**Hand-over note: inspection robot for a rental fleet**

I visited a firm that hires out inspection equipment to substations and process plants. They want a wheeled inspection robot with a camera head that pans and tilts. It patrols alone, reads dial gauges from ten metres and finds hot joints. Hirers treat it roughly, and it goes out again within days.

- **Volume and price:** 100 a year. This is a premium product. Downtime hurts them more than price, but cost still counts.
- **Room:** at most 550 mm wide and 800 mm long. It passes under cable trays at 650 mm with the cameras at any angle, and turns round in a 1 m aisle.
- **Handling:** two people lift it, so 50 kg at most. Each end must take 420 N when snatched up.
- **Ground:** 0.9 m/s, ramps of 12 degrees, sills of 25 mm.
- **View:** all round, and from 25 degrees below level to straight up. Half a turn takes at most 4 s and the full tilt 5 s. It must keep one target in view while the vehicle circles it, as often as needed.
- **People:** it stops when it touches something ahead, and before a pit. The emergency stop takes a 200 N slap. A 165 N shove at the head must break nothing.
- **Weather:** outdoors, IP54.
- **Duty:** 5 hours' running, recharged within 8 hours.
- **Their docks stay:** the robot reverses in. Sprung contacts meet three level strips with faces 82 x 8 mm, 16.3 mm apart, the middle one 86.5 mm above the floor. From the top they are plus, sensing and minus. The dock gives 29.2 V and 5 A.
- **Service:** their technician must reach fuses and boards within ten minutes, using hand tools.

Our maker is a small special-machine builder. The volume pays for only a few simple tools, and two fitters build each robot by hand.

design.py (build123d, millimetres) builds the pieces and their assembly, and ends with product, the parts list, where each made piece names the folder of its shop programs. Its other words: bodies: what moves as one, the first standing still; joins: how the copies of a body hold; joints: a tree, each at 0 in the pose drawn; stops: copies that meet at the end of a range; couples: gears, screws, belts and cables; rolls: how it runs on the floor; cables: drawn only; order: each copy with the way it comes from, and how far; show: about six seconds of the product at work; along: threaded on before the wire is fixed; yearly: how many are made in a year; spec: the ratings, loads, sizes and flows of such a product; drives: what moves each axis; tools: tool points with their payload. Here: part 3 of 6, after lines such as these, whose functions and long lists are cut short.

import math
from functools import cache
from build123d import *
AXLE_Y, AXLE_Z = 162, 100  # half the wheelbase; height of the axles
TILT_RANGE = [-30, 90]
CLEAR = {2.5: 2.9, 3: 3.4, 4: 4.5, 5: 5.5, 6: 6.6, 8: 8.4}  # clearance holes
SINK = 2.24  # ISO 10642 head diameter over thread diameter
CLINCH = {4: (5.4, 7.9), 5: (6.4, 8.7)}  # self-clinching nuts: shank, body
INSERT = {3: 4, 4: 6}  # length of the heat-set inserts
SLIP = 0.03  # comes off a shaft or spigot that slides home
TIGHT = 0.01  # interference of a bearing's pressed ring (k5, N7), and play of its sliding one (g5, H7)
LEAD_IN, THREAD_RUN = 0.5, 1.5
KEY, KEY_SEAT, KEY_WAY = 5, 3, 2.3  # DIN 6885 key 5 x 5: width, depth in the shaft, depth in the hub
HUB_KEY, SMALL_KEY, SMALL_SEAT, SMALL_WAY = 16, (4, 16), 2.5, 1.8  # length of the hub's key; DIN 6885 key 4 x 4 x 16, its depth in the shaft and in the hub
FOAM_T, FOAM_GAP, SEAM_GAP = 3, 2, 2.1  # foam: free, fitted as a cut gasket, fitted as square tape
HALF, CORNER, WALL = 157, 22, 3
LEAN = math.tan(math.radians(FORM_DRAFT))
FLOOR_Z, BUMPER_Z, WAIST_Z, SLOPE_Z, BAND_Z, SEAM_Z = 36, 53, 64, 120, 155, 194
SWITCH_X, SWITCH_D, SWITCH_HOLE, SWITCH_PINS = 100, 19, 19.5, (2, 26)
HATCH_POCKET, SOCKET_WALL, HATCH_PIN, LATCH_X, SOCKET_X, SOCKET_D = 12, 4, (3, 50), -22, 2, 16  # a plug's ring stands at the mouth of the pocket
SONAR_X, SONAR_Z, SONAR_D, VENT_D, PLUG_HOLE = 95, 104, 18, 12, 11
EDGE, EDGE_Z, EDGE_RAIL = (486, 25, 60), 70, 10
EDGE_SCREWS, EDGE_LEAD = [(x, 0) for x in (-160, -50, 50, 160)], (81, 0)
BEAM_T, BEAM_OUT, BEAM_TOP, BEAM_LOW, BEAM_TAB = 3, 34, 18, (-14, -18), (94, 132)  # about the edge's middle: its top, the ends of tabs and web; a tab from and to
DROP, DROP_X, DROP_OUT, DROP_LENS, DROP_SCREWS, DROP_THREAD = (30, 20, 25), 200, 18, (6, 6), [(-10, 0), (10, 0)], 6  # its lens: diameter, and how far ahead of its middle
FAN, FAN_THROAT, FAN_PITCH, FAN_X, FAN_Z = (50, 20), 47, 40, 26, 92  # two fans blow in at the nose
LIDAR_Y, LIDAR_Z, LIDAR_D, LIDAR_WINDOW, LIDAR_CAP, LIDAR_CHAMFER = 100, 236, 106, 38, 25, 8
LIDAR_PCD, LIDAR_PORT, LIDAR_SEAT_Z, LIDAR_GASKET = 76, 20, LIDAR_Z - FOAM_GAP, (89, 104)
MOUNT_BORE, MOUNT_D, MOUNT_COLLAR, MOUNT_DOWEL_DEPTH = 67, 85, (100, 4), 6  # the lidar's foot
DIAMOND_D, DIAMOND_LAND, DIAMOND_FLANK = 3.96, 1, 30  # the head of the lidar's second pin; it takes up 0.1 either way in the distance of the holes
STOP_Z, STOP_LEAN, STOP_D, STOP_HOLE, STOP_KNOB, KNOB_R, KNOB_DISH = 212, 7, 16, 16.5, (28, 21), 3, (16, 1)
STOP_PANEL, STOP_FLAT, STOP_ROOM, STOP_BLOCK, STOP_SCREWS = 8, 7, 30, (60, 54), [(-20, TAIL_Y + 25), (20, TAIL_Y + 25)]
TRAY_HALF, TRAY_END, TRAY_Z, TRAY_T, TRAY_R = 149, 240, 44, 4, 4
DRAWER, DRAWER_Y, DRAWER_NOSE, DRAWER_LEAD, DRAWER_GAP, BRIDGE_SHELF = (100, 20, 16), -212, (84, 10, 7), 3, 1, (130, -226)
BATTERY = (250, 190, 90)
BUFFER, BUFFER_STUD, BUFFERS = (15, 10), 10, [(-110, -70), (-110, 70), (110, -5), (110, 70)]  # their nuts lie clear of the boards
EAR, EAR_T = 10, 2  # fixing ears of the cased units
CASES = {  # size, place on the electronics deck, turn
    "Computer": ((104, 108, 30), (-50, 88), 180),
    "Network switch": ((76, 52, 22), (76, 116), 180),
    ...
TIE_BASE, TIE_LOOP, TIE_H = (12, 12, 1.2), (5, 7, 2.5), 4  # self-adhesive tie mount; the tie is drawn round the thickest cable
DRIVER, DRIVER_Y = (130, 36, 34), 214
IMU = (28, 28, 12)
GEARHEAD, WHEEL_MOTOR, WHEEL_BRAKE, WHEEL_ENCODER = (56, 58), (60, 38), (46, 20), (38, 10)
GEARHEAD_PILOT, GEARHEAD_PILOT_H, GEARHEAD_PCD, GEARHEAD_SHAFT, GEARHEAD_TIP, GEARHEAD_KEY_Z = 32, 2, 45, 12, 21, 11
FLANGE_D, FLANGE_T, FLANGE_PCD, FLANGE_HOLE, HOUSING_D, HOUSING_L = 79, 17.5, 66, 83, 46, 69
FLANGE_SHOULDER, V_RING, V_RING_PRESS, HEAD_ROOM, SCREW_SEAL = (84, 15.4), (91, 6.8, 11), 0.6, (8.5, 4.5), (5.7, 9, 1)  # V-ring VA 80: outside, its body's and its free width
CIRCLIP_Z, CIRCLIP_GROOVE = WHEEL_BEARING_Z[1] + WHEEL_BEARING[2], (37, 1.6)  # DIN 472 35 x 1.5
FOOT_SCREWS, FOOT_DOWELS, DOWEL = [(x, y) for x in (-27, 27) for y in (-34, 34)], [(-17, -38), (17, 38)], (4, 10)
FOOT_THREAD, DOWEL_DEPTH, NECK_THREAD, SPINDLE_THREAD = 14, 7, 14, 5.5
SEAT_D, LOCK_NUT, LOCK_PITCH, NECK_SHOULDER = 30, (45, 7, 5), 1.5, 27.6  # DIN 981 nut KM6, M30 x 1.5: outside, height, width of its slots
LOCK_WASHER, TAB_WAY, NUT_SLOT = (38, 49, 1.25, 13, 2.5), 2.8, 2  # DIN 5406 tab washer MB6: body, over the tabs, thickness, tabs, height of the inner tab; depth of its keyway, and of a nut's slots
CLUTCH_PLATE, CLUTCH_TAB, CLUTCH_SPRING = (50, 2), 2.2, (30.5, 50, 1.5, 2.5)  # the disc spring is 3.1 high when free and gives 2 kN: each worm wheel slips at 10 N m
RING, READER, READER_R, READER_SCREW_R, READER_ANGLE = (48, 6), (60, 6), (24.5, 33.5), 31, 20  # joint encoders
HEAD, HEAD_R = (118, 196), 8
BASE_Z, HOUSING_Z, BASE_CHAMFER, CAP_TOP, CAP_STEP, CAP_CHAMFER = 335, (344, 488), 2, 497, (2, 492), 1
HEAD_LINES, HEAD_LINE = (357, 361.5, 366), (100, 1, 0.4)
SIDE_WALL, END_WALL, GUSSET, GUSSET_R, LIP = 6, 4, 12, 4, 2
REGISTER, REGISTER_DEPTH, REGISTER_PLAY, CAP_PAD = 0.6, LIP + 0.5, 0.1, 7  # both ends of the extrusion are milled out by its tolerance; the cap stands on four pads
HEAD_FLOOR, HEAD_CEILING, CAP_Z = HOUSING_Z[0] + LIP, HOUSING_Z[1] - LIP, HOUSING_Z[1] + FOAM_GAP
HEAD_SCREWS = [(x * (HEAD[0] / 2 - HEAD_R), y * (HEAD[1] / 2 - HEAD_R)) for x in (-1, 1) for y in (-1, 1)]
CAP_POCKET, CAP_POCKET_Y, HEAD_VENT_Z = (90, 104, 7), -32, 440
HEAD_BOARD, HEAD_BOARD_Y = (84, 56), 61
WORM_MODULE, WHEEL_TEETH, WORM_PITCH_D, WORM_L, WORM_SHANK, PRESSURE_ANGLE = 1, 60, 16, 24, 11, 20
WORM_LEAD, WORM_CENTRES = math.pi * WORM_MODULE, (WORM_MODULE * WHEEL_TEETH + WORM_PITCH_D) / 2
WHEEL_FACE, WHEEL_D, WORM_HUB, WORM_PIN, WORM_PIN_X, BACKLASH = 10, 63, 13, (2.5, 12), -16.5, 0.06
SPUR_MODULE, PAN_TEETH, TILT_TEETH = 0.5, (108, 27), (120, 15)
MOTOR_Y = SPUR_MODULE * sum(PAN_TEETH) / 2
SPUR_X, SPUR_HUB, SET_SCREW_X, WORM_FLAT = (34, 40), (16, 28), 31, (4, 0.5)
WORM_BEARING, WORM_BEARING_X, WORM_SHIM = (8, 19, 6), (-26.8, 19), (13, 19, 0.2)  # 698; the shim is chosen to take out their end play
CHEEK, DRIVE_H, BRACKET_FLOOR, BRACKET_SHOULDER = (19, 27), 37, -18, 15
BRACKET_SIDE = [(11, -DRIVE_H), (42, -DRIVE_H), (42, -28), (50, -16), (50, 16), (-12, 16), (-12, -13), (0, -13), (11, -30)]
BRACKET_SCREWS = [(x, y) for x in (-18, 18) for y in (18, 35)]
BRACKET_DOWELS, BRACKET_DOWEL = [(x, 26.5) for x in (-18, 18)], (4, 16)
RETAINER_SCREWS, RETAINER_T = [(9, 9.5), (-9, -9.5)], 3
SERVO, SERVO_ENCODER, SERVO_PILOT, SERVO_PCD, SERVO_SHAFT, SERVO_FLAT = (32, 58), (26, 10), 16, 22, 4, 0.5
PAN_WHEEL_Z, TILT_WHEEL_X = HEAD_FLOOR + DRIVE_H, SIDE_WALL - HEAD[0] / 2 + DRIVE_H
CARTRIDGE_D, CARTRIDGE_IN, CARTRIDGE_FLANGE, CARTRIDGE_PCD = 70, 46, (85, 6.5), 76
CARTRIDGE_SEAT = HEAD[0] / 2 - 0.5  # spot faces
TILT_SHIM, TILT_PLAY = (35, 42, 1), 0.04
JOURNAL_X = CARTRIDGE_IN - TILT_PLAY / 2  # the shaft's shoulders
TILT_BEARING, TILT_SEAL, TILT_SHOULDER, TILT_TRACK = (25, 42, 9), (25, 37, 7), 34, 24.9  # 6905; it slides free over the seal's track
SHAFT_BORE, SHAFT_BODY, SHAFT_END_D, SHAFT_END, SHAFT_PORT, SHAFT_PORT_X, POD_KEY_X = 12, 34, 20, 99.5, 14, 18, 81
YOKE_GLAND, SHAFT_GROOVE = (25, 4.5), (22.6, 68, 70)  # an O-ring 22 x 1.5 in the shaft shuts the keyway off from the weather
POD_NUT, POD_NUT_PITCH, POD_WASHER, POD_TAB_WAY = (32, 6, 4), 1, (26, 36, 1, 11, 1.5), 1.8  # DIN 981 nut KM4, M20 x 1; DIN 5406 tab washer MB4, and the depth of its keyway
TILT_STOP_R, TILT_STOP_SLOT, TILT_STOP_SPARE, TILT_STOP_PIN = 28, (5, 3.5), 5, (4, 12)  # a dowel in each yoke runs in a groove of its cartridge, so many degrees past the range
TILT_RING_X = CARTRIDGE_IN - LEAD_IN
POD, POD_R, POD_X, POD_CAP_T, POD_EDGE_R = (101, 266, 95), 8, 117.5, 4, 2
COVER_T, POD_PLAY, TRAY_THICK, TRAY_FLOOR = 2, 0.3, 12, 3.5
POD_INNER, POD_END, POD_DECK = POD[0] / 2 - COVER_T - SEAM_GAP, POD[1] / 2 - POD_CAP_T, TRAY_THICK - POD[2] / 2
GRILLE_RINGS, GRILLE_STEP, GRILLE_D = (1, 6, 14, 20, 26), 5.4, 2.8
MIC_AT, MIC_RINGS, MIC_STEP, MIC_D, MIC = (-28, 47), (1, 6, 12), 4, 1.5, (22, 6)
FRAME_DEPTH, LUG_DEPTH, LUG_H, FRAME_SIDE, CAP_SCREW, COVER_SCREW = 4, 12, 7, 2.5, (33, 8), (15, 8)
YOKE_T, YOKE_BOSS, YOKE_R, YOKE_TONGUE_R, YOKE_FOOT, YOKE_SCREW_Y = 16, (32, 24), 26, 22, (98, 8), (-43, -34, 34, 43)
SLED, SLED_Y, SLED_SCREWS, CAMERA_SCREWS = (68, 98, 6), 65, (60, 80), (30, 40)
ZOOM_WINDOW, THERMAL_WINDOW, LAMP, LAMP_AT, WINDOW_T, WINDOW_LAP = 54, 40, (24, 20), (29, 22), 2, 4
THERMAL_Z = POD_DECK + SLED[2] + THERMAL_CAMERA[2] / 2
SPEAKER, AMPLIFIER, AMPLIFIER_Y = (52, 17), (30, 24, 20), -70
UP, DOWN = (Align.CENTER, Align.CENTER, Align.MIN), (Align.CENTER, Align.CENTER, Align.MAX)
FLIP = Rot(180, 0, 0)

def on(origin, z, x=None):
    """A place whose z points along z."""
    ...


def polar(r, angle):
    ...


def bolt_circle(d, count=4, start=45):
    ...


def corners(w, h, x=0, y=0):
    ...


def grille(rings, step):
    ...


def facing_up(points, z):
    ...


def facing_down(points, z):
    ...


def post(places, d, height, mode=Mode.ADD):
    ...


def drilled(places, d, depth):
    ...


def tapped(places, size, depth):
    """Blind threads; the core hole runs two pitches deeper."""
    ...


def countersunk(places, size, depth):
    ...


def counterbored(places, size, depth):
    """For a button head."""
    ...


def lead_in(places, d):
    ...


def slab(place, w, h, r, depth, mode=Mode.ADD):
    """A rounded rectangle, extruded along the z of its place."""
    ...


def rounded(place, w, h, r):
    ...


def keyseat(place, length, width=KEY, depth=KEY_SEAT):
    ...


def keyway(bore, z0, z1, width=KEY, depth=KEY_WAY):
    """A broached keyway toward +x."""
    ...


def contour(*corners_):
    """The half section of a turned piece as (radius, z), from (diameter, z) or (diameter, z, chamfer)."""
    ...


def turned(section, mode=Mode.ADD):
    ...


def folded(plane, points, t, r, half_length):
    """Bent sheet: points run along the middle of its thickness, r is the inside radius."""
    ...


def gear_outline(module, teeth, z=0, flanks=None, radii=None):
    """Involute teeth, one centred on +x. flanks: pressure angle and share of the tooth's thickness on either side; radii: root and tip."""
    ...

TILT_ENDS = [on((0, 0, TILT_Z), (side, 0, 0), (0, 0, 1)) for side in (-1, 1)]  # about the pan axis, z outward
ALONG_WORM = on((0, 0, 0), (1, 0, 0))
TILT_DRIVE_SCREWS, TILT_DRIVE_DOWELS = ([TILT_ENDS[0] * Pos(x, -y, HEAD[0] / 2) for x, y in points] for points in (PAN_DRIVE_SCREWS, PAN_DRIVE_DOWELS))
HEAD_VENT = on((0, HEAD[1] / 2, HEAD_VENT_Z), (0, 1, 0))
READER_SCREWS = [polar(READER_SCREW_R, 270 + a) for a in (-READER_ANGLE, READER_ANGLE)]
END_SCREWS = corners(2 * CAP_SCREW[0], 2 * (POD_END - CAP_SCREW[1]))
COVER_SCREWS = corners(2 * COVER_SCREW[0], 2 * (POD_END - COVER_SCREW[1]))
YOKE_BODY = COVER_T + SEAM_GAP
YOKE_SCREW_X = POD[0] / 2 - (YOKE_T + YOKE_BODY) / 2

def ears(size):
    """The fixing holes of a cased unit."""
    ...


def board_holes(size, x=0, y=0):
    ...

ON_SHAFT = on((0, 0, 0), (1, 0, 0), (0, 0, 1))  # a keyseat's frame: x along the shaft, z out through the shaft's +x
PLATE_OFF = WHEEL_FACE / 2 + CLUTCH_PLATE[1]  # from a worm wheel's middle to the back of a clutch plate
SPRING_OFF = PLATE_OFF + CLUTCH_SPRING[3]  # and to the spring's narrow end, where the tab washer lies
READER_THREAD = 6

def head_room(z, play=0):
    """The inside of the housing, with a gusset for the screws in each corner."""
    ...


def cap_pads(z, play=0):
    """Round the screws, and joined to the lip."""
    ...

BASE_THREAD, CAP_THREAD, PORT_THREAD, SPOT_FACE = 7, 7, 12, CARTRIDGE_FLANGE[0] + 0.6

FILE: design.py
@cache
def make_head_housing():
    """A length of hollow extrusion."""
    with BuildPart() as housing:
        slab(Pos(0, 0, HOUSING_Z[0]), *HEAD, HEAD_R, HOUSING_Z[1] - HOUSING_Z[0])
        extrude(head_room(HOUSING_Z[0]), amount=HOUSING_Z[1] - HOUSING_Z[0], mode=Mode.SUBTRACT)
        for z in (HOUSING_Z[0], HOUSING_Z[1] - REGISTER_DEPTH):
            extrude(head_room(z, -REGISTER), amount=REGISTER_DEPTH, mode=Mode.SUBTRACT)
        tapped(facing_down(HEAD_SCREWS, HOUSING_Z[0]) + facing_up(HEAD_SCREWS, HOUSING_Z[1]), 4, PORT_THREAD)
        seats = [end * Pos(0, 0, CARTRIDGE_SEAT) for end in TILT_ENDS]
        post(seats, SPOT_FACE, 1, Mode.SUBTRACT)
        drilled(seats, CARTRIDGE_D, SIDE_WALL)
        lead_in(seats, CARTRIDGE_D)
        drilled([end * at for end in TILT_ENDS for at in facing_up(bolt_circle(CARTRIDGE_PCD), CARTRIDGE_SEAT)], 3, SIDE_WALL)
        counterbored(TILT_DRIVE_SCREWS, 4, SIDE_WALL)
        drilled(TILT_DRIVE_DOWELS, DOWEL[0] + 0.02, SIDE_WALL)
        drilled([HEAD_VENT], VENT_D + 0.4, END_WALL)
        for z in HEAD_LINES:
            slab(on((0, -HEAD[1] / 2, z), (0, -1, 0)), *HEAD_LINE[:2], HEAD_LINE[1], -HEAD_LINE[2], Mode.SUBTRACT)
    return housing.part


@cache
def make_head_gasket():
    """Soft foam; it passes outside the cap's pads."""
    with BuildPart() as gasket:
        slab(Pos(), *HEAD, HEAD_R, FOAM_T)
        extrude(head_room(0, -REGISTER), amount=FOAM_T, mode=Mode.SUBTRACT)
        extrude(cap_pads(0, 0.2), amount=FOAM_T, mode=Mode.SUBTRACT)
    return gasket.part


@cache
def make_head_cap():
    with BuildPart() as cap:
        slab(Pos(0, 0, CAP_Z), *HEAD, HEAD_R, CAP_STEP[1] - CAP_Z)
        slab(Pos(0, 0, CAP_Z), *(size - 2 * CAP_STEP[0] for size in HEAD), HEAD_R - CAP_STEP[0], CAP_TOP - CAP_Z)
        chamfer(cap.edges().group_by(Axis.Z)[-1], CAP_CHAMFER)
        extrude(head_room(CAP_Z, REGISTER_PLAY - REGISTER), amount=HEAD_CEILING - CAP_Z)
        chamfer(cap.edges().group_by(Axis.Z)[0], LEAD_IN)
        extrude(cap_pads(CAP_Z), amount=-FOAM_GAP)
        slab(Pos(0, CAP_POCKET_Y, HEAD_CEILING), *CAP_POCKET[:2], 10, CAP_POCKET[2], Mode.SUBTRACT)
        countersunk(facing_up(HEAD_SCREWS, CAP_TOP), 4, CAP_TOP - HOUSING_Z[1])
        tapped(facing_down(board_holes(HEAD_BOARD, 0, HEAD_BOARD_Y), HEAD_CEILING), 3, CAP_THREAD)
    return cap.part


# ================================================================ worm drive, the same for pan and tilt
MOTOR_SCREWS = [(MOTOR_Y, z) for z in (-SERVO_PCD / 2, SERVO_PCD / 2)]
BRACKET_THREAD, MOTOR_ROOM_Y = 12, MOTOR_Y - SERVO[0] / 2 - 1
BRACKET_ROOM = [(-CHEEK[0], -24), (CHEEK[0], -24), (CHEEK[0], 62), (-40, 62), (-40, MOTOR_ROOM_Y), (-CHEEK[0], MOTOR_ROOM_Y)]
WORM_SEAT, WORM_JOURNAL = WORM_BEARING[1] + 2 * TIGHT, WORM_BEARING[0] + TIGHT  # the shaft slides in with both bearings on it; retaining compound fills the play


@cache
def make_drive_bracket():
    top = max(z for _, z in BRACKET_SIDE)
    with BuildPart() as bracket:
        with BuildSketch(Plane.YZ) as side:
            Polygon(*BRACKET_SIDE, align=None)
            fillet([v for v in side.vertices() if (round(v.X), round(v.Y)) in (BRACKET_SIDE[2], *BRACKET_SIDE[-2:])], 7)
        extrude(amount=CHEEK[1], both=True)
        with BuildSketch(Plane.XY.offset(top)):  # room for the worm between the cheeks, and for the motor behind one
            Polygon(*BRACKET_ROOM, align=None)
        extrude(amount=BRACKET_FLOOR - top, mode=Mode.SUBTRACT)
        far, near = (ALONG_WORM * Pos(0, 0, -CHEEK[1]) * FLIP, ALONG_WORM * Pos(0, 0, CHEEK[1]))
        drilled([far], WORM_SEAT, CHEEK[1] + WORM_BEARING_X[1] + WORM_BEARING[2])
        lead_in([far], WORM_SEAT)
        drilled([near], BRACKET_SHOULDER, CHEEK[1] - CHEEK[0])
        drilled([near * Pos(MOTOR_Y, 0)], SERVO_PILOT, CHEEK[1] - CHEEK[0])
        drilled([near * Pos(*p) for p in MOTOR_SCREWS], CLEAR[3], CHEEK[1] - CHEEK[0])
        drilled([ALONG_WORM * at for at in facing_down(RETAINER_SCREWS, -CHEEK[1])], 3, CHEEK[1] - CHEEK[0])
        tapped(facing_down(BRACKET_SCREWS, -DRIVE_H), 4, BRACKET_THREAD)
        drilled(facing_down(BRACKET_DOWELS, -DRIVE_H), DOWEL[0] - TIGHT, BRACKET_THREAD)
    return bracket.part


@cache
def make_bearing_retainer():
    with BuildPart() as plate:
        with BuildSketch():
            Circle(WORM_BEARING[1] / 2 + 2)
            SlotCenterPoint((0, 0), RETAINER_SCREWS[0], 9)
        extrude(amount=RETAINER_T)
        drilled([Pos(0, 0, RETAINER_T)], BRACKET_SHOULDER, RETAINER_T)
        drilled(facing_up(RETAINER_SCREWS, RETAINER_T), CLEAR[3], RETAINER_T)
    return plate.part


WORM_TIP_D, WORM_ROOT_D = WORM_PITCH_D + 2 * WORM_MODULE, WORM_PITCH_D - 2.5 * WORM_MODULE
WORM_BACK = WORM_BEARING_X[0] + WORM_BEARING[2]
WORM = contour((WORM_BEARING[0], WORM_BACK), (WORM_HUB, WORM_BACK, LEAD_IN), (WORM_HUB, -WORM_L / 2), (WORM_TIP_D, -WORM_L / 2, 1), (WORM_TIP_D, WORM_L / 2, 1), (WORM_BEARING[0], WORM_L / 2))
WORM_SHAFT = contour((0, WORM_BEARING_X[0] + 0.5), (WORM_JOURNAL, WORM_BEARING_X[0] + 0.5, LEAD_IN), (WORM_JOURNAL, WORM_L / 2), (WORM_SHANK, WORM_L / 2),
                     (WORM_SHANK, WORM_BEARING_X[1]), (WORM_JOURNAL, WORM_BEARING_X[1]), (WORM_JOURNAL, SPUR_X[1], LEAD_IN), (0, SPUR_X[1]))
CROSS_PIN = on((0, 0, WORM_PIN_X), (1, 0, 0))


@cache
def make_worm_shaft():
    with BuildPart() as shaft:
        turned(WORM_SHAFT)
        drilled([CROSS_PIN * Pos(0, 0, WORM_HUB / 2)], WORM_PIN[0], WORM_HUB)
        with Locations((WORM_BEARING[0] / 2 - WORM_FLAT[1], 0, SET_SCREW_X)):
            Box(2, WORM_BEARING[0], WORM_FLAT[0], align=(Align.MIN, Align.CENTER, Align.CENTER), mode=Mode.SUBTRACT)
    return shaft.part


def worm_gap(d):
    """Width of the worm's groove at a diameter."""
    return (WORM_LEAD + BACKLASH) / 2 + (d - WORM_PITCH_D) * math.tan(math.radians(PRESSURE_ANGLE))


@cache
def make_worm():
    """Bought with its wheel. One start, right-handed; the groove passes +x at z = 0."""
    outside = WORM_TIP_D + 0.4
    with BuildPart() as groove:
        with BuildLine():
            Helix(WORM_LEAD, WORM_LEAD, WORM_PITCH_D / 2)
        with BuildSketch(Plane.XZ):
            Polygon(*[(d / 2, way * worm_gap(d) / 2) for d, way in ((WORM_ROOT_D, -1), (outside, -1), (outside, 1), (WORM_ROOT_D, 1))], align=None)
        sweep(is_frenet=True)
    with BuildPart() as worm:
        turned(WORM)
        drilled([CROSS_PIN * Pos(0, 0, WORM_HUB / 2)], WORM_PIN[0], WORM_HUB)
        turns = math.ceil(WORM_L / 2 / WORM_LEAD) + 1
        for k in range(-turns, turns):
            add(Pos(0, 0, k * WORM_LEAD) * groove.part, mode=Mode.SUBTRACT, clean=False)
    return worm.part


def toothed(blank, teeth, low):
    """The turned blank of a gear: its teeth stand from low upward, its hub lies below."""
    with BuildPart() as gear:
        if (bottom := min(z for _, z in blank)) < low:
            turned(blank)
            split(bisect_by=Plane.XY.offset(low), keep=Keep.BOTTOM)
        add(teeth)
        bore = [p for p in blank if p[0] <= min(r for r, _ in blank) + LEAD_IN + 1e-6]
        turned([(0, bottom), *sorted(bore, key=lambda p: p[1]), (0, max(z for _, z in blank))], Mode.SUBTRACT)
    return gear.part


def wheel_section(z):
    """The teeth that the worm's thread cuts in the plane at z: they wrap round it, and touch it along a line."""
    root = WORM_CENTRES - math.sqrt((WORM_TIP_D / 2 + WORM_MODULE / 4) ** 2 - z ** 2)
    tip = min(WORM_CENTRES - math.sqrt((WORM_PITCH_D / 2 - WORM_MODULE) ** 2 - z ** 2), WHEEL_D / 2)
    y, flanks = WORM_CENTRES - (root + tip) / 2, {}
    r = math.hypot(y, z)
    for side in (-1, 1):
        slope = math.tan(math.radians(PRESSURE_ANGLE)) * y / r - side * WORM_MODULE * z / r ** 2 / 2
        share = (worm_gap(2 * r) - BACKLASH + side * WORM_MODULE * math.atan2(z, y)) / 2
        flanks[side] = (math.atan(slope), share + slope * (WORM_PITCH_D / 2 - y))
    return gear_outline(WORM_MODULE, WHEEL_TEETH, z, flanks, (root, tip))


@cache
def make_worm_wheel():
    """Bought with its worm; it turns free on its seat between two clutch plates."""
    with BuildPart() as wheel:
        loft([wheel_section(way * WHEEL_FACE / 2) for way in (-1, 0, 1)])
        drilled([Pos(0, 0, WHEEL_FACE / 2)], SEAT_D, WHEEL_FACE)
        lead_in([Pos(0, 0, WHEEL_FACE / 2), Pos(0, 0, -WHEEL_FACE / 2) * FLIP], SEAT_D)
    return wheel.part


@cache
def make_clutch_plate():
    """Its tab runs in the shaft's keyway."""
    with BuildPart() as plate:
        with BuildSketch():
            Circle(CLUTCH_PLATE[0] / 2)
            Circle(SEAT_D / 2 + 0.1, mode=Mode.SUBTRACT)
            with Locations((SEAT_D / 2 - CLUTCH_TAB, 0)):
                Rectangle(KEY, KEY - 0.1, align=(Align.MIN, Align.CENTER))
        extrude(amount=CLUTCH_PLATE[1])
    return plate.part


SPUR_BORE, PINION_BORE = WORM_BEARING[0] + SLIP, SERVO_SHAFT + SLIP
PINION_FLAT = PINION_BORE / 2 - SERVO_FLAT  # from the axis


def spur_blank(teeth):
    tip = SPUR_MODULE * (teeth + 2)
    return contour((SPUR_BORE, SPUR_HUB[1], 0.3), (*SPUR_HUB, LEAD_IN), (SPUR_HUB[0], SPUR_X[0]), (tip, SPUR_X[0]), (tip, SPUR_X[1]), (SPUR_BORE, SPUR_X[1], 0.3))


def pinion_blank(teeth):
    tip = SPUR_MODULE * (teeth + 2)
    return contour((3, SPUR_X[0] - 1), (tip, SPUR_X[0] - 1), (tip, SPUR_X[1] + 1), (3, SPUR_X[1] + 1))


def spur_gear(teeth):
    with BuildPart() as gear:
        rim = extrude(gear_outline(SPUR_MODULE, teeth, SPUR_X[0]), amount=SPUR_X[1] - SPUR_X[0], dir=(0, 0, 1), mode=Mode.PRIVATE)
        add(toothed(spur_blank(teeth), rim, SPUR_X[0]))
        drilled([on((SPUR_HUB[0] / 2, 0, SET_SCREW_X), (1, 0, 0))], 3, SPUR_HUB[0] / 2)
    return gear.part


def pinion(teeth):
    """Bonded on the flat of the servo's shaft."""
    with BuildPart() as gear:
        with BuildSketch(Plane.XY.offset(SPUR_X[0] - 1)) as outline:
            add(gear_outline(SPUR_MODULE, teeth))
            with BuildSketch(mode=Mode.SUBTRACT):
                Circle(PINION_BORE / 2)
                split(bisect_by=Plane.YZ.offset(PINION_FLAT), keep=Keep.BOTTOM)
        extrude(outline.sketch, amount=SPUR_X[1] - SPUR_X[0] + 2, dir=(0, 0, 1))
    return gear.part


@cache
def make_pan_gear():
    return spur_gear(PAN_TEETH[0])


@cache
def make_tilt_gear():
    return spur_gear(TILT_TEETH[0])


@cache
def make_pan_pinion():
    return pinion(PAN_TEETH[1])


@cache
def make_tilt_pinion():
    return pinion(TILT_TEETH[1])


# ================================================================ tilt joint
CARTRIDGE_OUT, TILT_SEAT, TILT_JOURNAL = CARTRIDGE_SEAT + CARTRIDGE_FLANGE[1], TILT_BEARING[1] + TIGHT, TILT_BEARING[0] + TIGHT  # the bearings are pressed on the shaft first
SHIM_SEAT = CARTRIDGE_IN + TILT_BEARING[2] + TILT_SHIM[2]
CARTRIDGE = contour((TILT_SEAT, CARTRIDGE_IN, LEAD_IN), (CARTRIDGE_D - SLIP, CARTRIDGE_IN, LEAD_IN), (CARTRIDGE_D - SLIP, CARTRIDGE_SEAT), (CARTRIDGE_FLANGE[0], CARTRIDGE_SEAT),
                    (CARTRIDGE_FLANGE[0], CARTRIDGE_OUT, LEAD_IN), (TILT_SEAL[1], CARTRIDGE_OUT, LEAD_IN), (TILT_SEAL[1], CARTRIDGE_OUT - TILT_SEAL[2]),
                    (TILT_SHOULDER, CARTRIDGE_OUT - TILT_SEAL[2]), (TILT_SHOULDER, SHIM_SEAT), (TILT_SEAT, SHIM_SEAT))

TILT_STOP_ARC = TILT_RANGE[1] - TILT_RANGE[0] + 2 * TILT_STOP_SPARE
TILT_STOP_PINS = [polar(TILT_STOP_R, 180 + side * sum(TILT_RANGE) / 2) for side in (1, -1)]  # the left and the right yoke use one hole each


@cache
def make_tilt_cartridge():
    with BuildPart() as cartridge:
        turned(CARTRIDGE)
        countersunk(facing_up(bolt_circle(CARTRIDGE_PCD), CARTRIDGE_OUT), 3, CARTRIDGE_FLANGE[1])
        with BuildSketch(Plane.XY.offset(CARTRIDGE_OUT)):
            with BuildLine(mode=Mode.PRIVATE) as way:
                CenterArc((0, 0), TILT_STOP_R, 180 - TILT_STOP_ARC / 2, TILT_STOP_ARC)
            SlotArc(way.wire(), TILT_STOP_SLOT[0])
        extrude(amount=-TILT_STOP_SLOT[1], dir=(0, 0, 1), mode=Mode.SUBTRACT)
        tapped(facing_down(READER_SCREWS, CARTRIDGE_IN), 2.5, READER_THREAD)
    return cartridge.part


TILT_NUT_X, CLUTCH_SEAT_X, POD_FACE = TILT_WHEEL_X - SPRING_OFF - LOCK_WASHER[2], TILT_WHEEL_X + PLATE_OFF, POD_X - POD[0] / 2
TILT_THREAD_END, POD_NUT_X = TILT_NUT_X - LOCK_NUT[1] - 2, POD_FACE + YOKE_BOSS[1] + POD_WASHER[2]
TILT_THREAD, POD_THREAD = (TILT_THREAD_END, TILT_NUT_X + 2), (SHAFT_END, POD_NUT_X - 1.5)


def shaft_end(way):
    """Corners of the tilt shaft from a bearing's shoulder out to the bore: journal, seal track, groove, and the yoke's seat."""
    step, shoulder, (groove, near, far) = CARTRIDGE_IN + TILT_BEARING[2] + 0.5, POD_FACE + YOKE_GLAND[1], SHAFT_GROOVE
    outline = [(TILT_JOURNAL, JOURNAL_X), (TILT_JOURNAL, step), (TILT_TRACK, step + 0.5), (TILT_TRACK, near), (groove, near), (groove, far), (TILT_TRACK, far),
               (TILT_TRACK, shoulder, LEAD_IN), (SHAFT_END_D - SLIP, shoulder), (SHAFT_END_D - SLIP, POD_THREAD[1] - THREAD_RUN), (SHAFT_END_D, POD_THREAD[1]),
               (SHAFT_END_D, SHAFT_END, 0.8), (SHAFT_BORE, SHAFT_END, 1)]
    return [(d, way * x, *edge) for d, x, *edge in outline]


TILT_SHAFT = contour(
    *shaft_end(-1)[::-1], (NECK_SHOULDER, -JOURNAL_X), (NECK_SHOULDER, TILT_THREAD_END), (SEAT_D, TILT_THREAD_END + 1.2), (SEAT_D, TILT_THREAD[1]),
    (SEAT_D - SLIP, TILT_THREAD[1] + THREAD_RUN), (SEAT_D - SLIP, CLUTCH_SEAT_X), (SHAFT_BODY, CLUTCH_SEAT_X), (SHAFT_BODY, TILT_RING_X - RING[1]), (SEAT_D - SLIP, TILT_RING_X - RING[1]),
    (SEAT_D - SLIP, JOURNAL_X, LEAD_IN), *shaft_end(1))
TILT_KEYWAY, TILT_KEYWAY_DEPTH = (-CARTRIDGE_IN - KEY / 2, CLUTCH_SEAT_X + KEY / 2 + 0.5), TAB_WAY + (SHAFT_BODY - SEAT_D) / 2  # for the tabs of clutch plates and washer; it runs out in the shoulder
POD_KEYWAY = (POD_THREAD[1] - 3, SHAFT_END + POD_NUT[2])  # for the tab of each yoke's washer, opposite the key


@cache
def make_tilt_shaft():
    with BuildPart() as shaft:
        turned(TILT_SHAFT)
        keyseat(Pos(SHAFT_BODY / 2, 0, sum(TILT_KEYWAY) / 2) * ON_SHAFT, TILT_KEYWAY[1] - TILT_KEYWAY[0], KEY, TILT_KEYWAY_DEPTH)
        for way in (-1, 1):
            keyseat(Rot(0, 0, 180) * Pos(SHAFT_END_D / 2, 0, way * sum(POD_KEYWAY) / 2) * ON_SHAFT, POD_KEYWAY[1] - POD_KEYWAY[0], POD_NUT[2], POD_TAB_WAY)
            keyseat(Pos(SHAFT_END_D / 2, 0, way * POD_KEY_X) * ON_SHAFT, *SMALL_KEY[::-1], SMALL_SEAT)
        keyseat(on((-SHAFT_BODY / 2, 0, SHAFT_PORT_X), (-1, 0, 0), (0, 0, 1)), 2 * SHAFT_PORT, SHAFT_BORE - 1, SHAFT_BODY / 2)  # the camera leads go in from below
    return shaft.part


# ================================================================ pods; the left one's inner side is +x
def pod_tray(side):
    """side: 1 for the left pod, -1 for the right."""
    floor = POD_R - POD[2] / 2
    with BuildPart() as tray:
        slab(on((0, POD_END, 0), (0, -1, 0)), POD[0], POD[2], POD_R, 2 * POD_END)
        split(bisect_by=Plane.XY.offset(floor), keep=Keep.BOTTOM)
        with Locations((0, 0, floor)):
            Box(2 * POD_INNER, 2 * POD_END, POD_DECK - floor, align=UP)  # the cover's seal lies against this step
        with BuildSketch(Plane.XY.offset(POD_DECK)) as pocket:  # lands stay for the screws
            Rectangle(2 * POD_INNER - 12, 2 * (POD_END - LUG_DEPTH - 2))
            with Locations(*[(math.copysign(POD_INNER - 6, x), y + 10 * (y > SLED_Y)) for x, y in corners(*SLED_SCREWS, 0, SLED_Y)]):
                Rectangle(36, 14, mode=Mode.SUBTRACT)
            with Locations((0, SLED_Y + SLED_SCREWS[1] / 2 + 5)):
                Rectangle(2 * POD_INNER, 22, mode=Mode.SUBTRACT)
            with Locations((side * POD_INNER, 0)):
                Rectangle(2 * YOKE_T, YOKE_FOOT[0] + 4, mode=Mode.SUBTRACT)
            fillet(pocket.vertices(), 3.2)
        extrude(amount=TRAY_FLOOR - TRAY_THICK, mode=Mode.SUBTRACT)
        tapped(facing_up(END_SCREWS + corners(*SLED_SCREWS, 0, SLED_Y), POD_DECK), 3, TRAY_THREAD)
        tapped(facing_up([(side * YOKE_SCREW_X, y) for y in YOKE_SCREW_Y], POD_DECK), 4, TRAY_THREAD)
        if side > 0:
            drilled(facing_up(MIC_HOLES, TRAY_FLOOR - POD[2] / 2), MIC_D, TRAY_FLOOR)
    return tray.part


TRAY_THREAD, MIC_HOLES = 7.5, [(x + MIC_AT[0], y + MIC_AT[1]) for x, y in grille(MIC_RINGS, MIC_STEP)]


@cache
def make_left_tray():
    return pod_tray(1)


@cache
def make_right_tray():
    return pod_tray(-1)


def pod_channel(inset, t):
    """A layer over the pod's top and sides, so far under its outside."""
    x, top = POD[0] / 2 - inset - t / 2, POD[2] / 2 - inset - t / 2
    folded(Plane.XZ, [(-x, COVER_LOW), (-x, top), (x, top), (x, COVER_LOW)], t, POD_R - inset - t, POD_END - POD_PLAY)


def yoke_slot(r):
    """The cover comes down over the yoke.."""
    slab(on((POD[0] / 2, 0, -POD[2] / 2), (1, 0, 0)), 2 * r, POD[2] + 2 * r, r, -POD_R, Mode.SUBTRACT)


@cache
def make_pod_cover():
    with BuildPart() as cover:
        pod_channel(0, COVER_T)
        yoke_slot(COVER_SLOT_R)
        countersunk(facing_up(COVER_SCREWS, POD[2] / 2), 3, COVER_T)
    return cover.part


@cache
def make_pod_seal():
    """Foam tape inside the cover, all round its edge.."""
    with BuildPart() as window:
        with Locations((0, 0, COVER_LOW + FOAM_T)):
            Box(POD[0], 2 * (POD_END - POD_PLAY - FOAM_T), POD[2], align=UP)
        yoke_slot(COVER_SLOT_R + FOAM_T)
    with BuildPart() as seal:
        pod_channel(COVER_T, FOAM_T)
        yoke_slot(COVER_SLOT_R)
        add(window.part, mode=Mode.SUBTRACT)
    return seal.part


COVER_SLOT_R, COVER_LOW, FRAME_TOP = YOKE_TONGUE_R + POD_PLAY, POD_R - POD[2] / 2 + POD_PLAY, POD[2] / 2 - COVER_T
UPPER_LUG_W = 2 * COVER_SCREW[0] + 14
LOWER_LUG_HOLES = [on((way * CAP_SCREW[0], POD_DECK, CAP_SCREW[1]), (0, -1, 0)) for way in (-1, 1)]
UPPER_LUG_THREADS = [on((way * COVER_SCREW[0], FRAME_TOP, COVER_SCREW[1]), (0, 1, 0)) for way in (-1, 1)]


def pod_end(windows=(), holes=()):
    """A pod's end plate; z runs into the pod. windows: (x, y, diameter, depth of the seat, lap)."""
    middle, height = (FRAME_TOP + POD_DECK) / 2, FRAME_TOP - POD_DECK
    with BuildPart() as end:
        slab(Pos(), POD[0], POD[2], POD_R, -POD_CAP_T)
        fillet(end.edges().group_by(Axis.Z)[0], POD_EDGE_R)
        with BuildSketch() as frame:  # the cover's seal lies on it
            with Locations((0, POD_DECK)):
                Rectangle(2 * POD_INNER, height - SEAM_GAP, align=(Align.CENTER, Align.MIN))
            fillet(frame.vertices().group_by(Axis.Y)[-1], POD_R - COVER_T - SEAM_GAP)
        extrude(amount=FRAME_DEPTH)
        slab(Pos(0, middle), 2 * (POD_INNER - FRAME_SIDE), height - 2 * LUG_H, 6, FRAME_DEPTH, Mode.SUBTRACT)
        with Locations((0, POD_DECK + LUG_H / 2)):
            Box(2 * CAP_SCREW[0] + 12, LUG_H, LUG_DEPTH, align=UP)
        with Locations((0, FRAME_TOP - LUG_H / 2, FRAME_DEPTH)):
            Box(UPPER_LUG_W, LUG_H, LUG_DEPTH - FRAME_DEPTH, align=UP)
        drilled(LOWER_LUG_HOLES, CLEAR[3], LUG_H)
        drilled(UPPER_LUG_THREADS, 3, LUG_H)
        for x, y, d, depth, lap in windows:
            drilled([Pos(x, y)], d + 0.4, depth)
            if lap:
                drilled([Pos(x, y)], d - 2 * lap, POD_CAP_T)
        if holes:
            drilled(facing_up(holes, 0), GRILLE_D, POD_CAP_T)
    return end.part


GRILLE, SPEAKER_SEAT, ZOOM_SEAT = grille(GRILLE_RINGS, GRILLE_STEP), [(0, 0, SPEAKER[0], 1, 0)], [(0, 0, ZOOM_WINDOW, WINDOW_T, WINDOW_LAP)]
THERMAL_SEATS = [(0, THERMAL_Z, THERMAL_WINDOW, WINDOW_T, WINDOW_LAP), (*LAMP_AT, LAMP[0], WINDOW_T, 2), (-LAMP_AT[0], LAMP_AT[1], VENT_D, POD_CAP_T, 0)]


@cache
def make_speaker_cap():
    return pod_end(SPEAKER_SEAT, GRILLE)


@cache
def make_plain_cap():
    return pod_end()


@cache
def make_zoom_bezel():
    return pod_end(ZOOM_SEAT)


@cache
def make_thermal_bezel():
    return pod_end(THERMAL_SEATS)


YOKE_FOOT_HOLES = [on((POD_DECK, y, POD[0] / 2 - YOKE_SCREW_X), (-1, 0, 0)) for y in YOKE_SCREW_Y]


@cache
def make_pod_yoke():
    """Keyed on the tilt shaft, and drawn against its shoulder by a nut."""
    with BuildPart() as yoke:
        with BuildSketch(Plane.XY.offset(YOKE_BODY)) as outline:
            Circle(YOKE_R)
            Rectangle(-POD_DECK, 2 * YOKE_R, align=(Align.MAX, Align.CENTER))
            with Locations((POD_DECK, 0)):
                Rectangle(YOKE_FOOT[1], YOKE_FOOT[0], align=(Align.MIN, Align.CENTER))
            fillet([v for v in outline.vertices() if abs(abs(v.Y) - YOKE_R) < 0.1 and v.X < -1], 4.2)
        extrude(amount=YOKE_T - YOKE_BODY)
        with BuildSketch():  # fills the slot in the cover
            Circle(YOKE_TONGUE_R)
            Rectangle(POD[2] / 2 - POD_R - 0.2, 2 * YOKE_TONGUE_R, align=(Align.MAX, Align.CENTER))
        extrude(amount=YOKE_BODY)
        post([Pos()], *YOKE_BOSS)
        drilled([FLIP], SHAFT_END_D, YOKE_BOSS[1])
        drilled([FLIP], *YOKE_GLAND)
        lead_in([FLIP], YOKE_GLAND[0])
        keyway(SHAFT_END_D, 0, YOKE_BOSS[1], SMALL_KEY[0], SMALL_WAY)
        drilled(facing_down(TILT_STOP_PINS, 0), DOWEL[0] - TIGHT, DOWEL_DEPTH)
        drilled(YOKE_FOOT_HOLES, CLEAR[4], YOKE_FOOT[1])
    return yoke.part


@cache
def make_camera_sled():
    with BuildPart() as sled:
        slab(Pos(), *SLED[:2], 4, SLED[2])
        drilled(facing_up(corners(*SLED_SCREWS), SLED[2]), CLEAR[3], SLED[2])
        countersunk(facing_down(corners(*CAMERA_SCREWS), 0), 3, SLED[2])
    return sled.part


# ================================================================ standard parts
HEX_KEY = {"ISO4762": {2.5: 2, 3: 2.5, 4: 3, 5: 4, 6: 5}, "ISO7380": {2.5: 1.5, 3: 2, 4: 2.5, 5: 3, 6: 4}, "ISO10642": {3: 2, 4: 2.5}, "ISO4026": {3: 1.5, 4: 2}}
CAP_HEAD = {2.5: 4.5, 3: 5.5, 4: 7, 5: 8.5, 6: 10}


def hexagon(z, flats, height, mode=Mode.ADD):
    with BuildSketch(Plane.XY.offset(z)) as sketch:
        RegularPolygon(flats / 2, 6, major_radius=False)
    extrude(sketch.sketch, amount=height, mode=mode)


@cache
def make_screw(name):
    """A socket screw by its standard's name, such as ISO4762 M4x12."""
    kind, size = name.split(" M")
    d, length = map(float, size.split("x"))
    button = 1.9 * d if d < 6 else 10.5
    head = {"ISO4762": [(d, 0), (CAP_HEAD.get(d), 0), (CAP_HEAD.get(d), d, d / 10), (0, d)],
            "ISO7380": [(d, 0), (button, 0), (button, 0.08 * d), (0.9 * button, 0.22 * d), (0.5 * button, 0.55 * d), (0, 0.55 * d)],
            "ISO10642": [(d, -(SINK - 1) * d / 2), (SINK * d, 0), (0, 0)],
            "ISO4026": [(d, 0), (0, 0)]}[kind]
    with BuildPart() as screw:
        turned(contour((0, -length), (d, -length, 0.12 * d), *head))
        hexagon(head[-1][1], HEX_KEY[kind][d], -0.45 * d, Mode.SUBTRACT)
    return screw.part


@cache
def make_ring(bore, outside, width):
    """Washers, sleeves, windows and other plain round units."""
    with BuildPart() as ring:
        turned(contour((bore, 0), (outside, 0), (outside, width), (bore, width)))
    return ring.part


@cache
def make_insert(size):
    with BuildPart() as insert:
        turned(contour((size, -INSERT[size]), (size + 1, -INSERT[size]), (size + 1, 0), (size, 0)))
    return insert.part


@cache
def make_clinch_nut(size):
    shank, body = CLINCH[size]
    with BuildPart() as nut:
        turned(contour((size, -0.9), (shank, -0.9), (shank, 0), (body, 0), (body, 2), (size, 2)))
    return nut.part


@cache
def make_nut(thread, flats, height):
    with BuildPart() as nut:
        hexagon(0, flats, height)
        post([Pos()], thread, height, Mode.SUBTRACT)
    return nut.part


@cache
def make_nyloc(thread, flats, metal, height):
    """With a nylon insert."""
    with BuildPart() as nut:
        hexagon(0, flats, metal)
        post([Pos()], 0.94 * flats, height)
        post([Pos()], thread, height, Mode.SUBTRACT)
    return nut.part


@cache
def make_grommet(hole, bore, wall):
    """Pushed into its wall, past its lip."""
    with BuildPart() as grommet:
        turned(contour((bore, 2, 0.5), (hole + 5, 2, 0.8), (hole + 5, 0), (hole, 0), (hole, -wall), (hole + 1.4, -wall), (hole - 1, -wall - 2), (bore, -wall - 2, 0.5)))
    return grommet.part


@cache
def make_tie_mount():
    with BuildPart() as mount:
        slab(Pos(), *TIE_BASE[:2], 1, TIE_BASE[2])
        with Locations(on((0, 0, TIE_H), (0, 1, 0))):
            Cylinder(TIE_LOOP[1] / 2, TIE_LOOP[2])
            Cylinder(TIE_LOOP[0] / 2, TIE_BASE[1] / 2, mode=Mode.SUBTRACT)
    return mount.part


@cache
def make_standoff(height):
    with BuildPart() as standoff:
        hexagon(0, 5.5, height)
        post([Pos(0, 0, -6)], 3, 6)
        drilled([Pos(0, 0, height)], 3, 6)
    return standoff.part


@cache
def make_dowel(d, length):
    with BuildPart() as pin:
        turned(contour((0, 0), (d, 0, d / 8), (d, length, d / 8), (0, length)))
    return pin.part


@cache
def make_diamond_pin():
    """Its shank is pressed in with the two lands of the head square to the line to the round dowel, so it only clocks the lidar.."""
    (d, length), r = DOWEL, DOWEL[0] / 2
    waist = DIAMOND_LAND / 2 + r * math.tan(math.radians(DIAMOND_FLANK))
    with BuildPart() as pin:
        turned(contour((0, 0), (d, 0, LEAD_IN), (d, MOUNT_DOWEL_DEPTH), (DIAMOND_D, MOUNT_DOWEL_DEPTH), (DIAMOND_D, length, LEAD_IN), (0, length)))
        with BuildSketch(Plane.XY.offset(MOUNT_DOWEL_DEPTH)):
            Polygon((DIAMOND_LAND / 2, r), (waist, 0), (DIAMOND_LAND / 2, -r), (d, -r), (d, r), align=None)
            mirror(about=Plane.YZ)
        extrude(amount=length - MOUNT_DOWEL_DEPTH, dir=(0, 0, 1), mode=Mode.SUBTRACT)
    return pin.part


@cache
def make_key(width, length):
    with BuildPart() as key:
        slab(Pos(), length, width, width, width)
    return key.part


@cache
def make_o_ring(bore, cord):
    with BuildPart() as ring:
        Torus((bore + cord) / 2, cord / 2)
    return ring.part


def race(size):
    return size[0] + 0.32 * (size[1] - size[0])


@cache
def make_inner_ring(size):
    with BuildPart() as ring:
        turned(contour((size[0], 0, 0.3), (race(size), 0), (race(size), size[2]), (size[0], size[2], 0.3)))
    return ring.part


@cache
def make_outer_ring(size):
    """With its balls and seals."""
    inside, recess = race(size) + 0.2, size[1] - 0.3 * (size[1] - size[0])
    with BuildPart() as ring:
        turned(contour((inside, 0.3), (recess, 0.3), (recess, 0), (size[1], 0, 0.3), (size[1], size[2], 0.3), (recess, size[2]), (recess, size[2] - 0.3), (inside, size[2] - 0.3)))
    return ring.part


@cache
def make_shaft_seal(size):
    """DIN 3760; the closed side is at the top."""
    d, outside, width = size
    with BuildPart() as seal:
        turned(contour((outside - 3, 0), (outside, 0, 0.4), (outside, width), (d + 1.5, width), (d - 0.3, width / 2), (d + 2, width / 2 - 1), (d + 4, width - 2), (outside - 3, width - 2)))
    return seal.part


@cache
def make_circlip():
    with BuildPart() as clip:
        with BuildSketch():
            Circle(CIRCLIP_GROOVE[0] / 2)
            with Locations((0.7, 0)):
                Circle(15.8, mode=Mode.SUBTRACT)
            with Locations((17, 0)):
                Rectangle(8, 7, mode=Mode.SUBTRACT)
        extrude(amount=1.5)
    return clip.part


@cache
def make_lock_nut(thread, outside, height, slot):
    with BuildPart() as nut:
        turned(contour((thread, 0), (outside - 6, 0), (outside, 2), (outside, height), (thread, height)))
        with PolarLocations(outside / 2, 4):
            Box(2 * NUT_SLOT, slot, height, align=UP, mode=Mode.SUBTRACT)
    return nut.part


@cache
def make_tab_washer(thread, size, nut):
    """Its inner tab lies in the shaft's keyway, and one outer tab is bent up into a slot of the nut. The others are drawn flat"""
    (body, outside, t, tabs, inner_tab), width, heel = size, nut[2] - 0.4, nut[0] / 2 - NUT_SLOT + 0.1
    with BuildPart() as washer:
        with BuildSketch():
            Circle(body / 2)
            with PolarLocations(0, tabs - 1, start_angle=180 + 360 / tabs, angular_range=360 - 360 / tabs):
                Rectangle(outside / 2, width, align=(Align.MIN, Align.CENTER))
            Rectangle(heel + t, width, align=(Align.MAX, Align.CENTER))
            Circle(thread / 2 + 0.1, mode=Mode.SUBTRACT)
            with Locations((thread / 2 - inner_tab + 0.1, 0)):
                Rectangle(inner_tab + 1, width, align=(Align.MIN, Align.CENTER))
        extrude(amount=t)
        with Locations((-heel, 0, t)):
            Box(t, width, outside / 2 - heel - t / 2, align=(Align.MAX, Align.CENTER, Align.MIN))
    return washer.part


@cache
def make_disc_spring():
    """As fitted; its narrow end lies at z = 0."""
    bore, outside, t, height = CLUTCH_SPRING
    with BuildPart() as spring:
        turned(contour((bore, 0), (bore + 1, 0), (outside, height - t), (outside, height), (outside - 1, height), (bore, t)))
    return spring.part


@cache
def make_v_ring():
    """Stretched on the flange; its lip is drawn as the shell's leaning wall bends it."""
    (outside, body, free), back = V_RING, FLANGE_SHOULDER[1]
    with BuildPart() as ring:
        turned(contour((FLANGE_D, back), (FLANGE_D, back - body - 1), (outside - 1, back - free), (outside + 1, back - free + 1), (FLANGE_D + 4, back - body), (outside, back - body + 1), (outside - 4, back)))
        split(bisect_by=Plane((0, 0, HALF - (SEAM_Z - AXLE_Z) * LEAN - TRAY_HALF - V_RING_PRESS), z_dir=(0, -LEAN, 1)))
    return ring.part


@cache
def make_buffer():
    with BuildPart() as buffer:
        post([Pos()], *BUFFER)
        post([Pos(0, 0, BUFFER[1])], 4, BUFFER_STUD)
        drilled([FLIP], 4, 4.5)
    return buffer.part


# ================================================================ units bought as such
PLUG = (9, 7, 6)  # width, height, how far it stands out
PLUGS = {  # how many keyed plugs a unit has on its -y and its +y side
    "Computer": (3, 0), "Network switch": (6, 0), "Radio": (4, 0), "Contactor": (3, 3), "Fuse holder": (3, 4), "Inertial unit": (1, 0), "Amplifier": (1, 2),
    "Drawer plug": (7, 3), "Drawer socket": (0, 10)}


def plug_places(size, counts):
    """z points out of each plug's mouth."""
    return [on(((k - (n - 1) / 2) * min(size[0] / n, 24), way * (size[1] / 2 + PLUG[2]), size[2] / 2), (0, way, 0)) for way, n in zip((-1, 1), counts) for k in range(n)]


def plugs(places):
    with Locations(*places):
        Box(PLUG[0], PLUG[1], PLUG[2] + 1, align=DOWN)


DRIVER_PLUGS = [Pos(x, 0, DRIVER[2] + PLUG[2]) for x in (-52, -24, 24, 52)]  # motor, supply, CAN, motor
UNIT_SIZES = {**{name: size for name, (size, _, _) in CASES.items()}, "Wheel driver": DRIVER, "Inertial unit": IMU, "Drawer plug": DRAWER, "Drawer socket": DRAWER}


@cache
def make_case(name):
    size, screw = UNIT_SIZES[name], 4 if name == "Wheel driver" else 3
    with BuildPart() as case:
        slab(Pos(), *size[:2], 2, size[2])
        slab(Pos(), size[0] + 2 * EAR, min(size[1], 20), 3, EAR_T)
        drilled(facing_up(ears(size), EAR_T), CLEAR[screw], EAR_T)
        if name in ("Computer", "Wheel driver"):  # cooling ribs
            with Locations((0, 0, size[2])):
                with GridLocations(0, 8, 1, 1) if name == "Wheel driver" else GridLocations(0, 8, 1, size[1] // 8):
                    Box(size[0] if name == "Computer" else 24, 4, 4, align=DOWN, mode=Mode.SUBTRACT)
        if name == "Drawer plug":
            slab(Pos(0, 0, size[2]), *DRAWER_NOSE[:2], 2, DRAWER_NOSE[2] + DRAWER_GAP)
        if name == "Drawer socket":  # its funnel floats in its frame, and finds the plug; the two are drawn as one
            slab(Pos(0, 0, size[2]), DRAWER_NOSE[0] + 0.6, DRAWER_NOSE[1] + 0.6, 2.3, -DRAWER_NOSE[2] - DRAWER_GAP, Mode.SUBTRACT)
            loft([rounded(Pos(0, 0, size[2] - DRAWER_LEAD + out), *(v + 0.6 + 2 * out for v in DRAWER_NOSE[:2]), 2.3 + out) for out in (0, DRAWER_LEAD)], mode=Mode.SUBTRACT)
        plugs(DRIVER_PLUGS if name == "Wheel driver" else plug_places(size, PLUGS[name]))
    return case.part


@cache
def make_amplifier():
    with BuildPart() as amplifier:
        slab(Pos(), *AMPLIFIER[:2], 2, AMPLIFIER[2])
        plugs(plug_places(AMPLIFIER, PLUGS["Amplifier"]))
    return amplifier.part


@cache
def make_fan():
    """Frame, hub and struts; the blades are left out"""
    with BuildPart() as fan:
        slab(Pos(), FAN[0], FAN[0], 4, FAN[1])
        post([Pos()], FAN_THROAT, FAN[1], Mode.SUBTRACT)
        post([Pos(0, 0, 1)], FAN_THROAT / 2, FAN[1] - 1)
        with Locations(*[Pos(0, 0, FAN[1]) * Rot(0, 0, turn) for turn in (0, 90)]):
            Box(FAN[0], 2, 2, align=DOWN)
        drilled(facing_up(corners(FAN_PITCH, FAN_PITCH), FAN[1]), CLEAR[3], FAN[1])
    return fan.part


@cache
def make_safety_edge():
    """A rubber switching profile on its rail."""
    with BuildPart() as edge:
        with BuildSketch(Plane.YZ) as section:
            Rectangle(*EDGE[1:], align=(Align.CENTER, Align.MIN))
            fillet(section.vertices().group_by(Axis.Y)[-1], EDGE[1] / 2 - 1)
        extrude(amount=EDGE[0] / 2, both=True)
        drilled(facing_down(EDGE_SCREWS, 0), 4, EDGE_RAIL)
        post(facing_down([EDGE_LEAD], 0), 5, BEAM_T + 2)
    return edge.part


@cache
def make_drop_sensor():
    """It hangs by its top, and looks down."""
    with BuildPart() as sensor:
        slab(Pos(), *DROP[:2], 2, -DROP[2])
        drilled(facing_up(DROP_SCREWS, 0), 3, DROP_THREAD)
        drilled(facing_down([(0, DROP_LENS[1])], -DROP[2]), DROP_LENS[0], 1)
    return sensor.part


BATTERY_BOX = (14, 24, 44)  # holds its fuse, on the left end; its leads are captive here, and their plugs lie on the deck
BATTERY_BOX_AT = Pos(-(BATTERY[0] + BATTERY_BOX[0]) / 2, -44, BATTERY[2] / 2)
BATTERY_GLANDS = [BATTERY_BOX_AT * on((-1, -BATTERY_BOX[1] / 2 - PLUG[2], z), (0, -1, 0)) for z in (16.5, 5.5, -5.5, -16.5)]  # plus, minus, CAN, remote switch


@cache
def make_battery():
    with BuildPart() as battery:
        slab(Pos(), *BATTERY[:2], 8, BATTERY[2])
        chamfer(battery.edges().group_by(Axis.Z)[-1], 2)
        with Locations(BATTERY_BOX_AT):
            Box(*BATTERY_BOX)
        post([at * FLIP for at in BATTERY_GLANDS], PLUG[0], PLUG[2])
    return battery.part


def behind(*lengths):
    return -TRAY_T - sum(lengths)


@cache
def make_gearhead():
    with BuildPart() as gearhead:
        post([Pos(0, 0, behind(GEARHEAD[1]))], *GEARHEAD)
        post([Pos(0, 0, behind())], GEARHEAD_PILOT, TRAY_T + GEARHEAD_PILOT_H)
        drilled([Pos(0, 0, GEARHEAD_PILOT_H)], GEARHEAD_SHAFT + 0.1, 20)
        drilled(facing_up(bolt_circle(GEARHEAD_PCD, start=0), behind()), 4, 10)
    return gearhead.part


@cache
def make_gearhead_shaft():
    with BuildPart() as shaft:
        turned(contour((0, -16), (GEARHEAD_SHAFT - 0.01, -16), (GEARHEAD_SHAFT - 0.01, GEARHEAD_TIP, LEAD_IN), (0, GEARHEAD_TIP)))
        keyseat(Pos(GEARHEAD_SHAFT / 2, 0, GEARHEAD_KEY_Z) * ON_SHAFT, SMALL_KEY[1], SMALL_KEY[0] - 2 * TIGHT, SMALL_SEAT)  # P9
    return shaft.part


@cache
def make_wheel_motor():
    with BuildPart() as motor:
        post([Pos(0, 0, behind(GEARHEAD[1], WHEEL_MOTOR[1]))], *WHEEL_MOTOR)
        chamfer(motor.edges().filter_by(GeomType.CIRCLE), 1.5)
    return motor.part


@cache
def make_wheel_brake():
    with BuildPart() as brake:
        post([Pos(0, 0, behind(GEARHEAD[1], WHEEL_MOTOR[1], WHEEL_BRAKE[1]))], *WHEEL_BRAKE)
    return brake.part


WHEEL_PLUG = on((0, WHEEL_ENCODER[0] / 2 + PLUG[2] - 1, behind(GEARHEAD[1], WHEEL_MOTOR[1], WHEEL_BRAKE[1], WHEEL_ENCODER[1] / 2)), (0, 1, 0))


@cache
def make_wheel_encoder():
    with BuildPart() as encoder:
        post([Pos(0, 0, behind(GEARHEAD[1], WHEEL_MOTOR[1], WHEEL_BRAKE[1], WHEEL_ENCODER[1]))], *WHEEL_ENCODER)
        plugs([WHEEL_PLUG])
    return encoder.part


@cache
def make_lidar():
    with BuildPart() as lidar:
        post([Pos()], LIDAR_D - 1, LIDAR_WINDOW)
        drilled(facing_down(bolt_circle(LIDAR_PCD), 0), 4, 9)
        drilled(facing_down(bolt_circle(LIDAR_PCD, 2, 0), 0), DOWEL[0] + 0.02, 5)
        post([Pos(0, 0, -10)], 12, 10)  # cable outlet
    return lidar.part


@cache
def make_lidar_cap():
    with BuildPart() as cap:
        turned(contour((0, LIDAR_WINDOW), (LIDAR_D, LIDAR_WINDOW), (LIDAR_D, LIDAR_WINDOW + LIDAR_CAP, LIDAR_CHAMFER), (0, LIDAR_WINDOW + LIDAR_CAP)))
    return cap.part


@cache
def make_panel_unit(head, height, thread, threaded, depth, ridge=0, flat=0):
    """A switch, socket, sensor or vent for a round hole; its head lies on z = 0."""
    with BuildPart() as unit:
        turned(contour((0, -depth), (thread - 1.5, -depth), (thread - 1.5, -threaded), (thread, -threaded), (thread, 0), (head, 0), (head, height, 0.6), (0, height)))
        if ridge:  # a knob to turn
            turned(contour((0, height), (head - 3, height), (head - 3, height + ridge, 0.6), (0, height + ridge)))
            with Locations((-5.5, 0, height + ridge), (5.5, 0, height + ridge)):
                Box(6, head - 8, 2.5, align=DOWN, mode=Mode.SUBTRACT)
            with Locations(on((0, 0, height + ridge / 2), (1, 0, 0))):
                Cylinder(SWITCH_PINS[0] / 2, SWITCH_PINS[1])
        if flat:  # against turning
            with Locations((flat, 0, 0)):
                Box(thread, thread, depth, align=(Align.MIN, Align.CENTER, Align.MAX), mode=Mode.SUBTRACT)
    return unit.part


PANEL_UNITS = {  # head diameter and height; thread, its length; depth behind the panel
    "Main switch": (24, 2.5, SWITCH_D, 12, 28, 6), "Start button": (24, 3.5, SWITCH_D, 12, 28), "Charge socket": (19, 6, SOCKET_D, 8, 10),
    "Ultrasonic sensor": (22, 2, SONAR_D, 14, 20), "Vent": (17, 5, VENT_D, 8, 9), "Stop button": (STOP_KNOB[0] - 3, 2, STOP_D, 15, 28, 0, STOP_FLAT)}
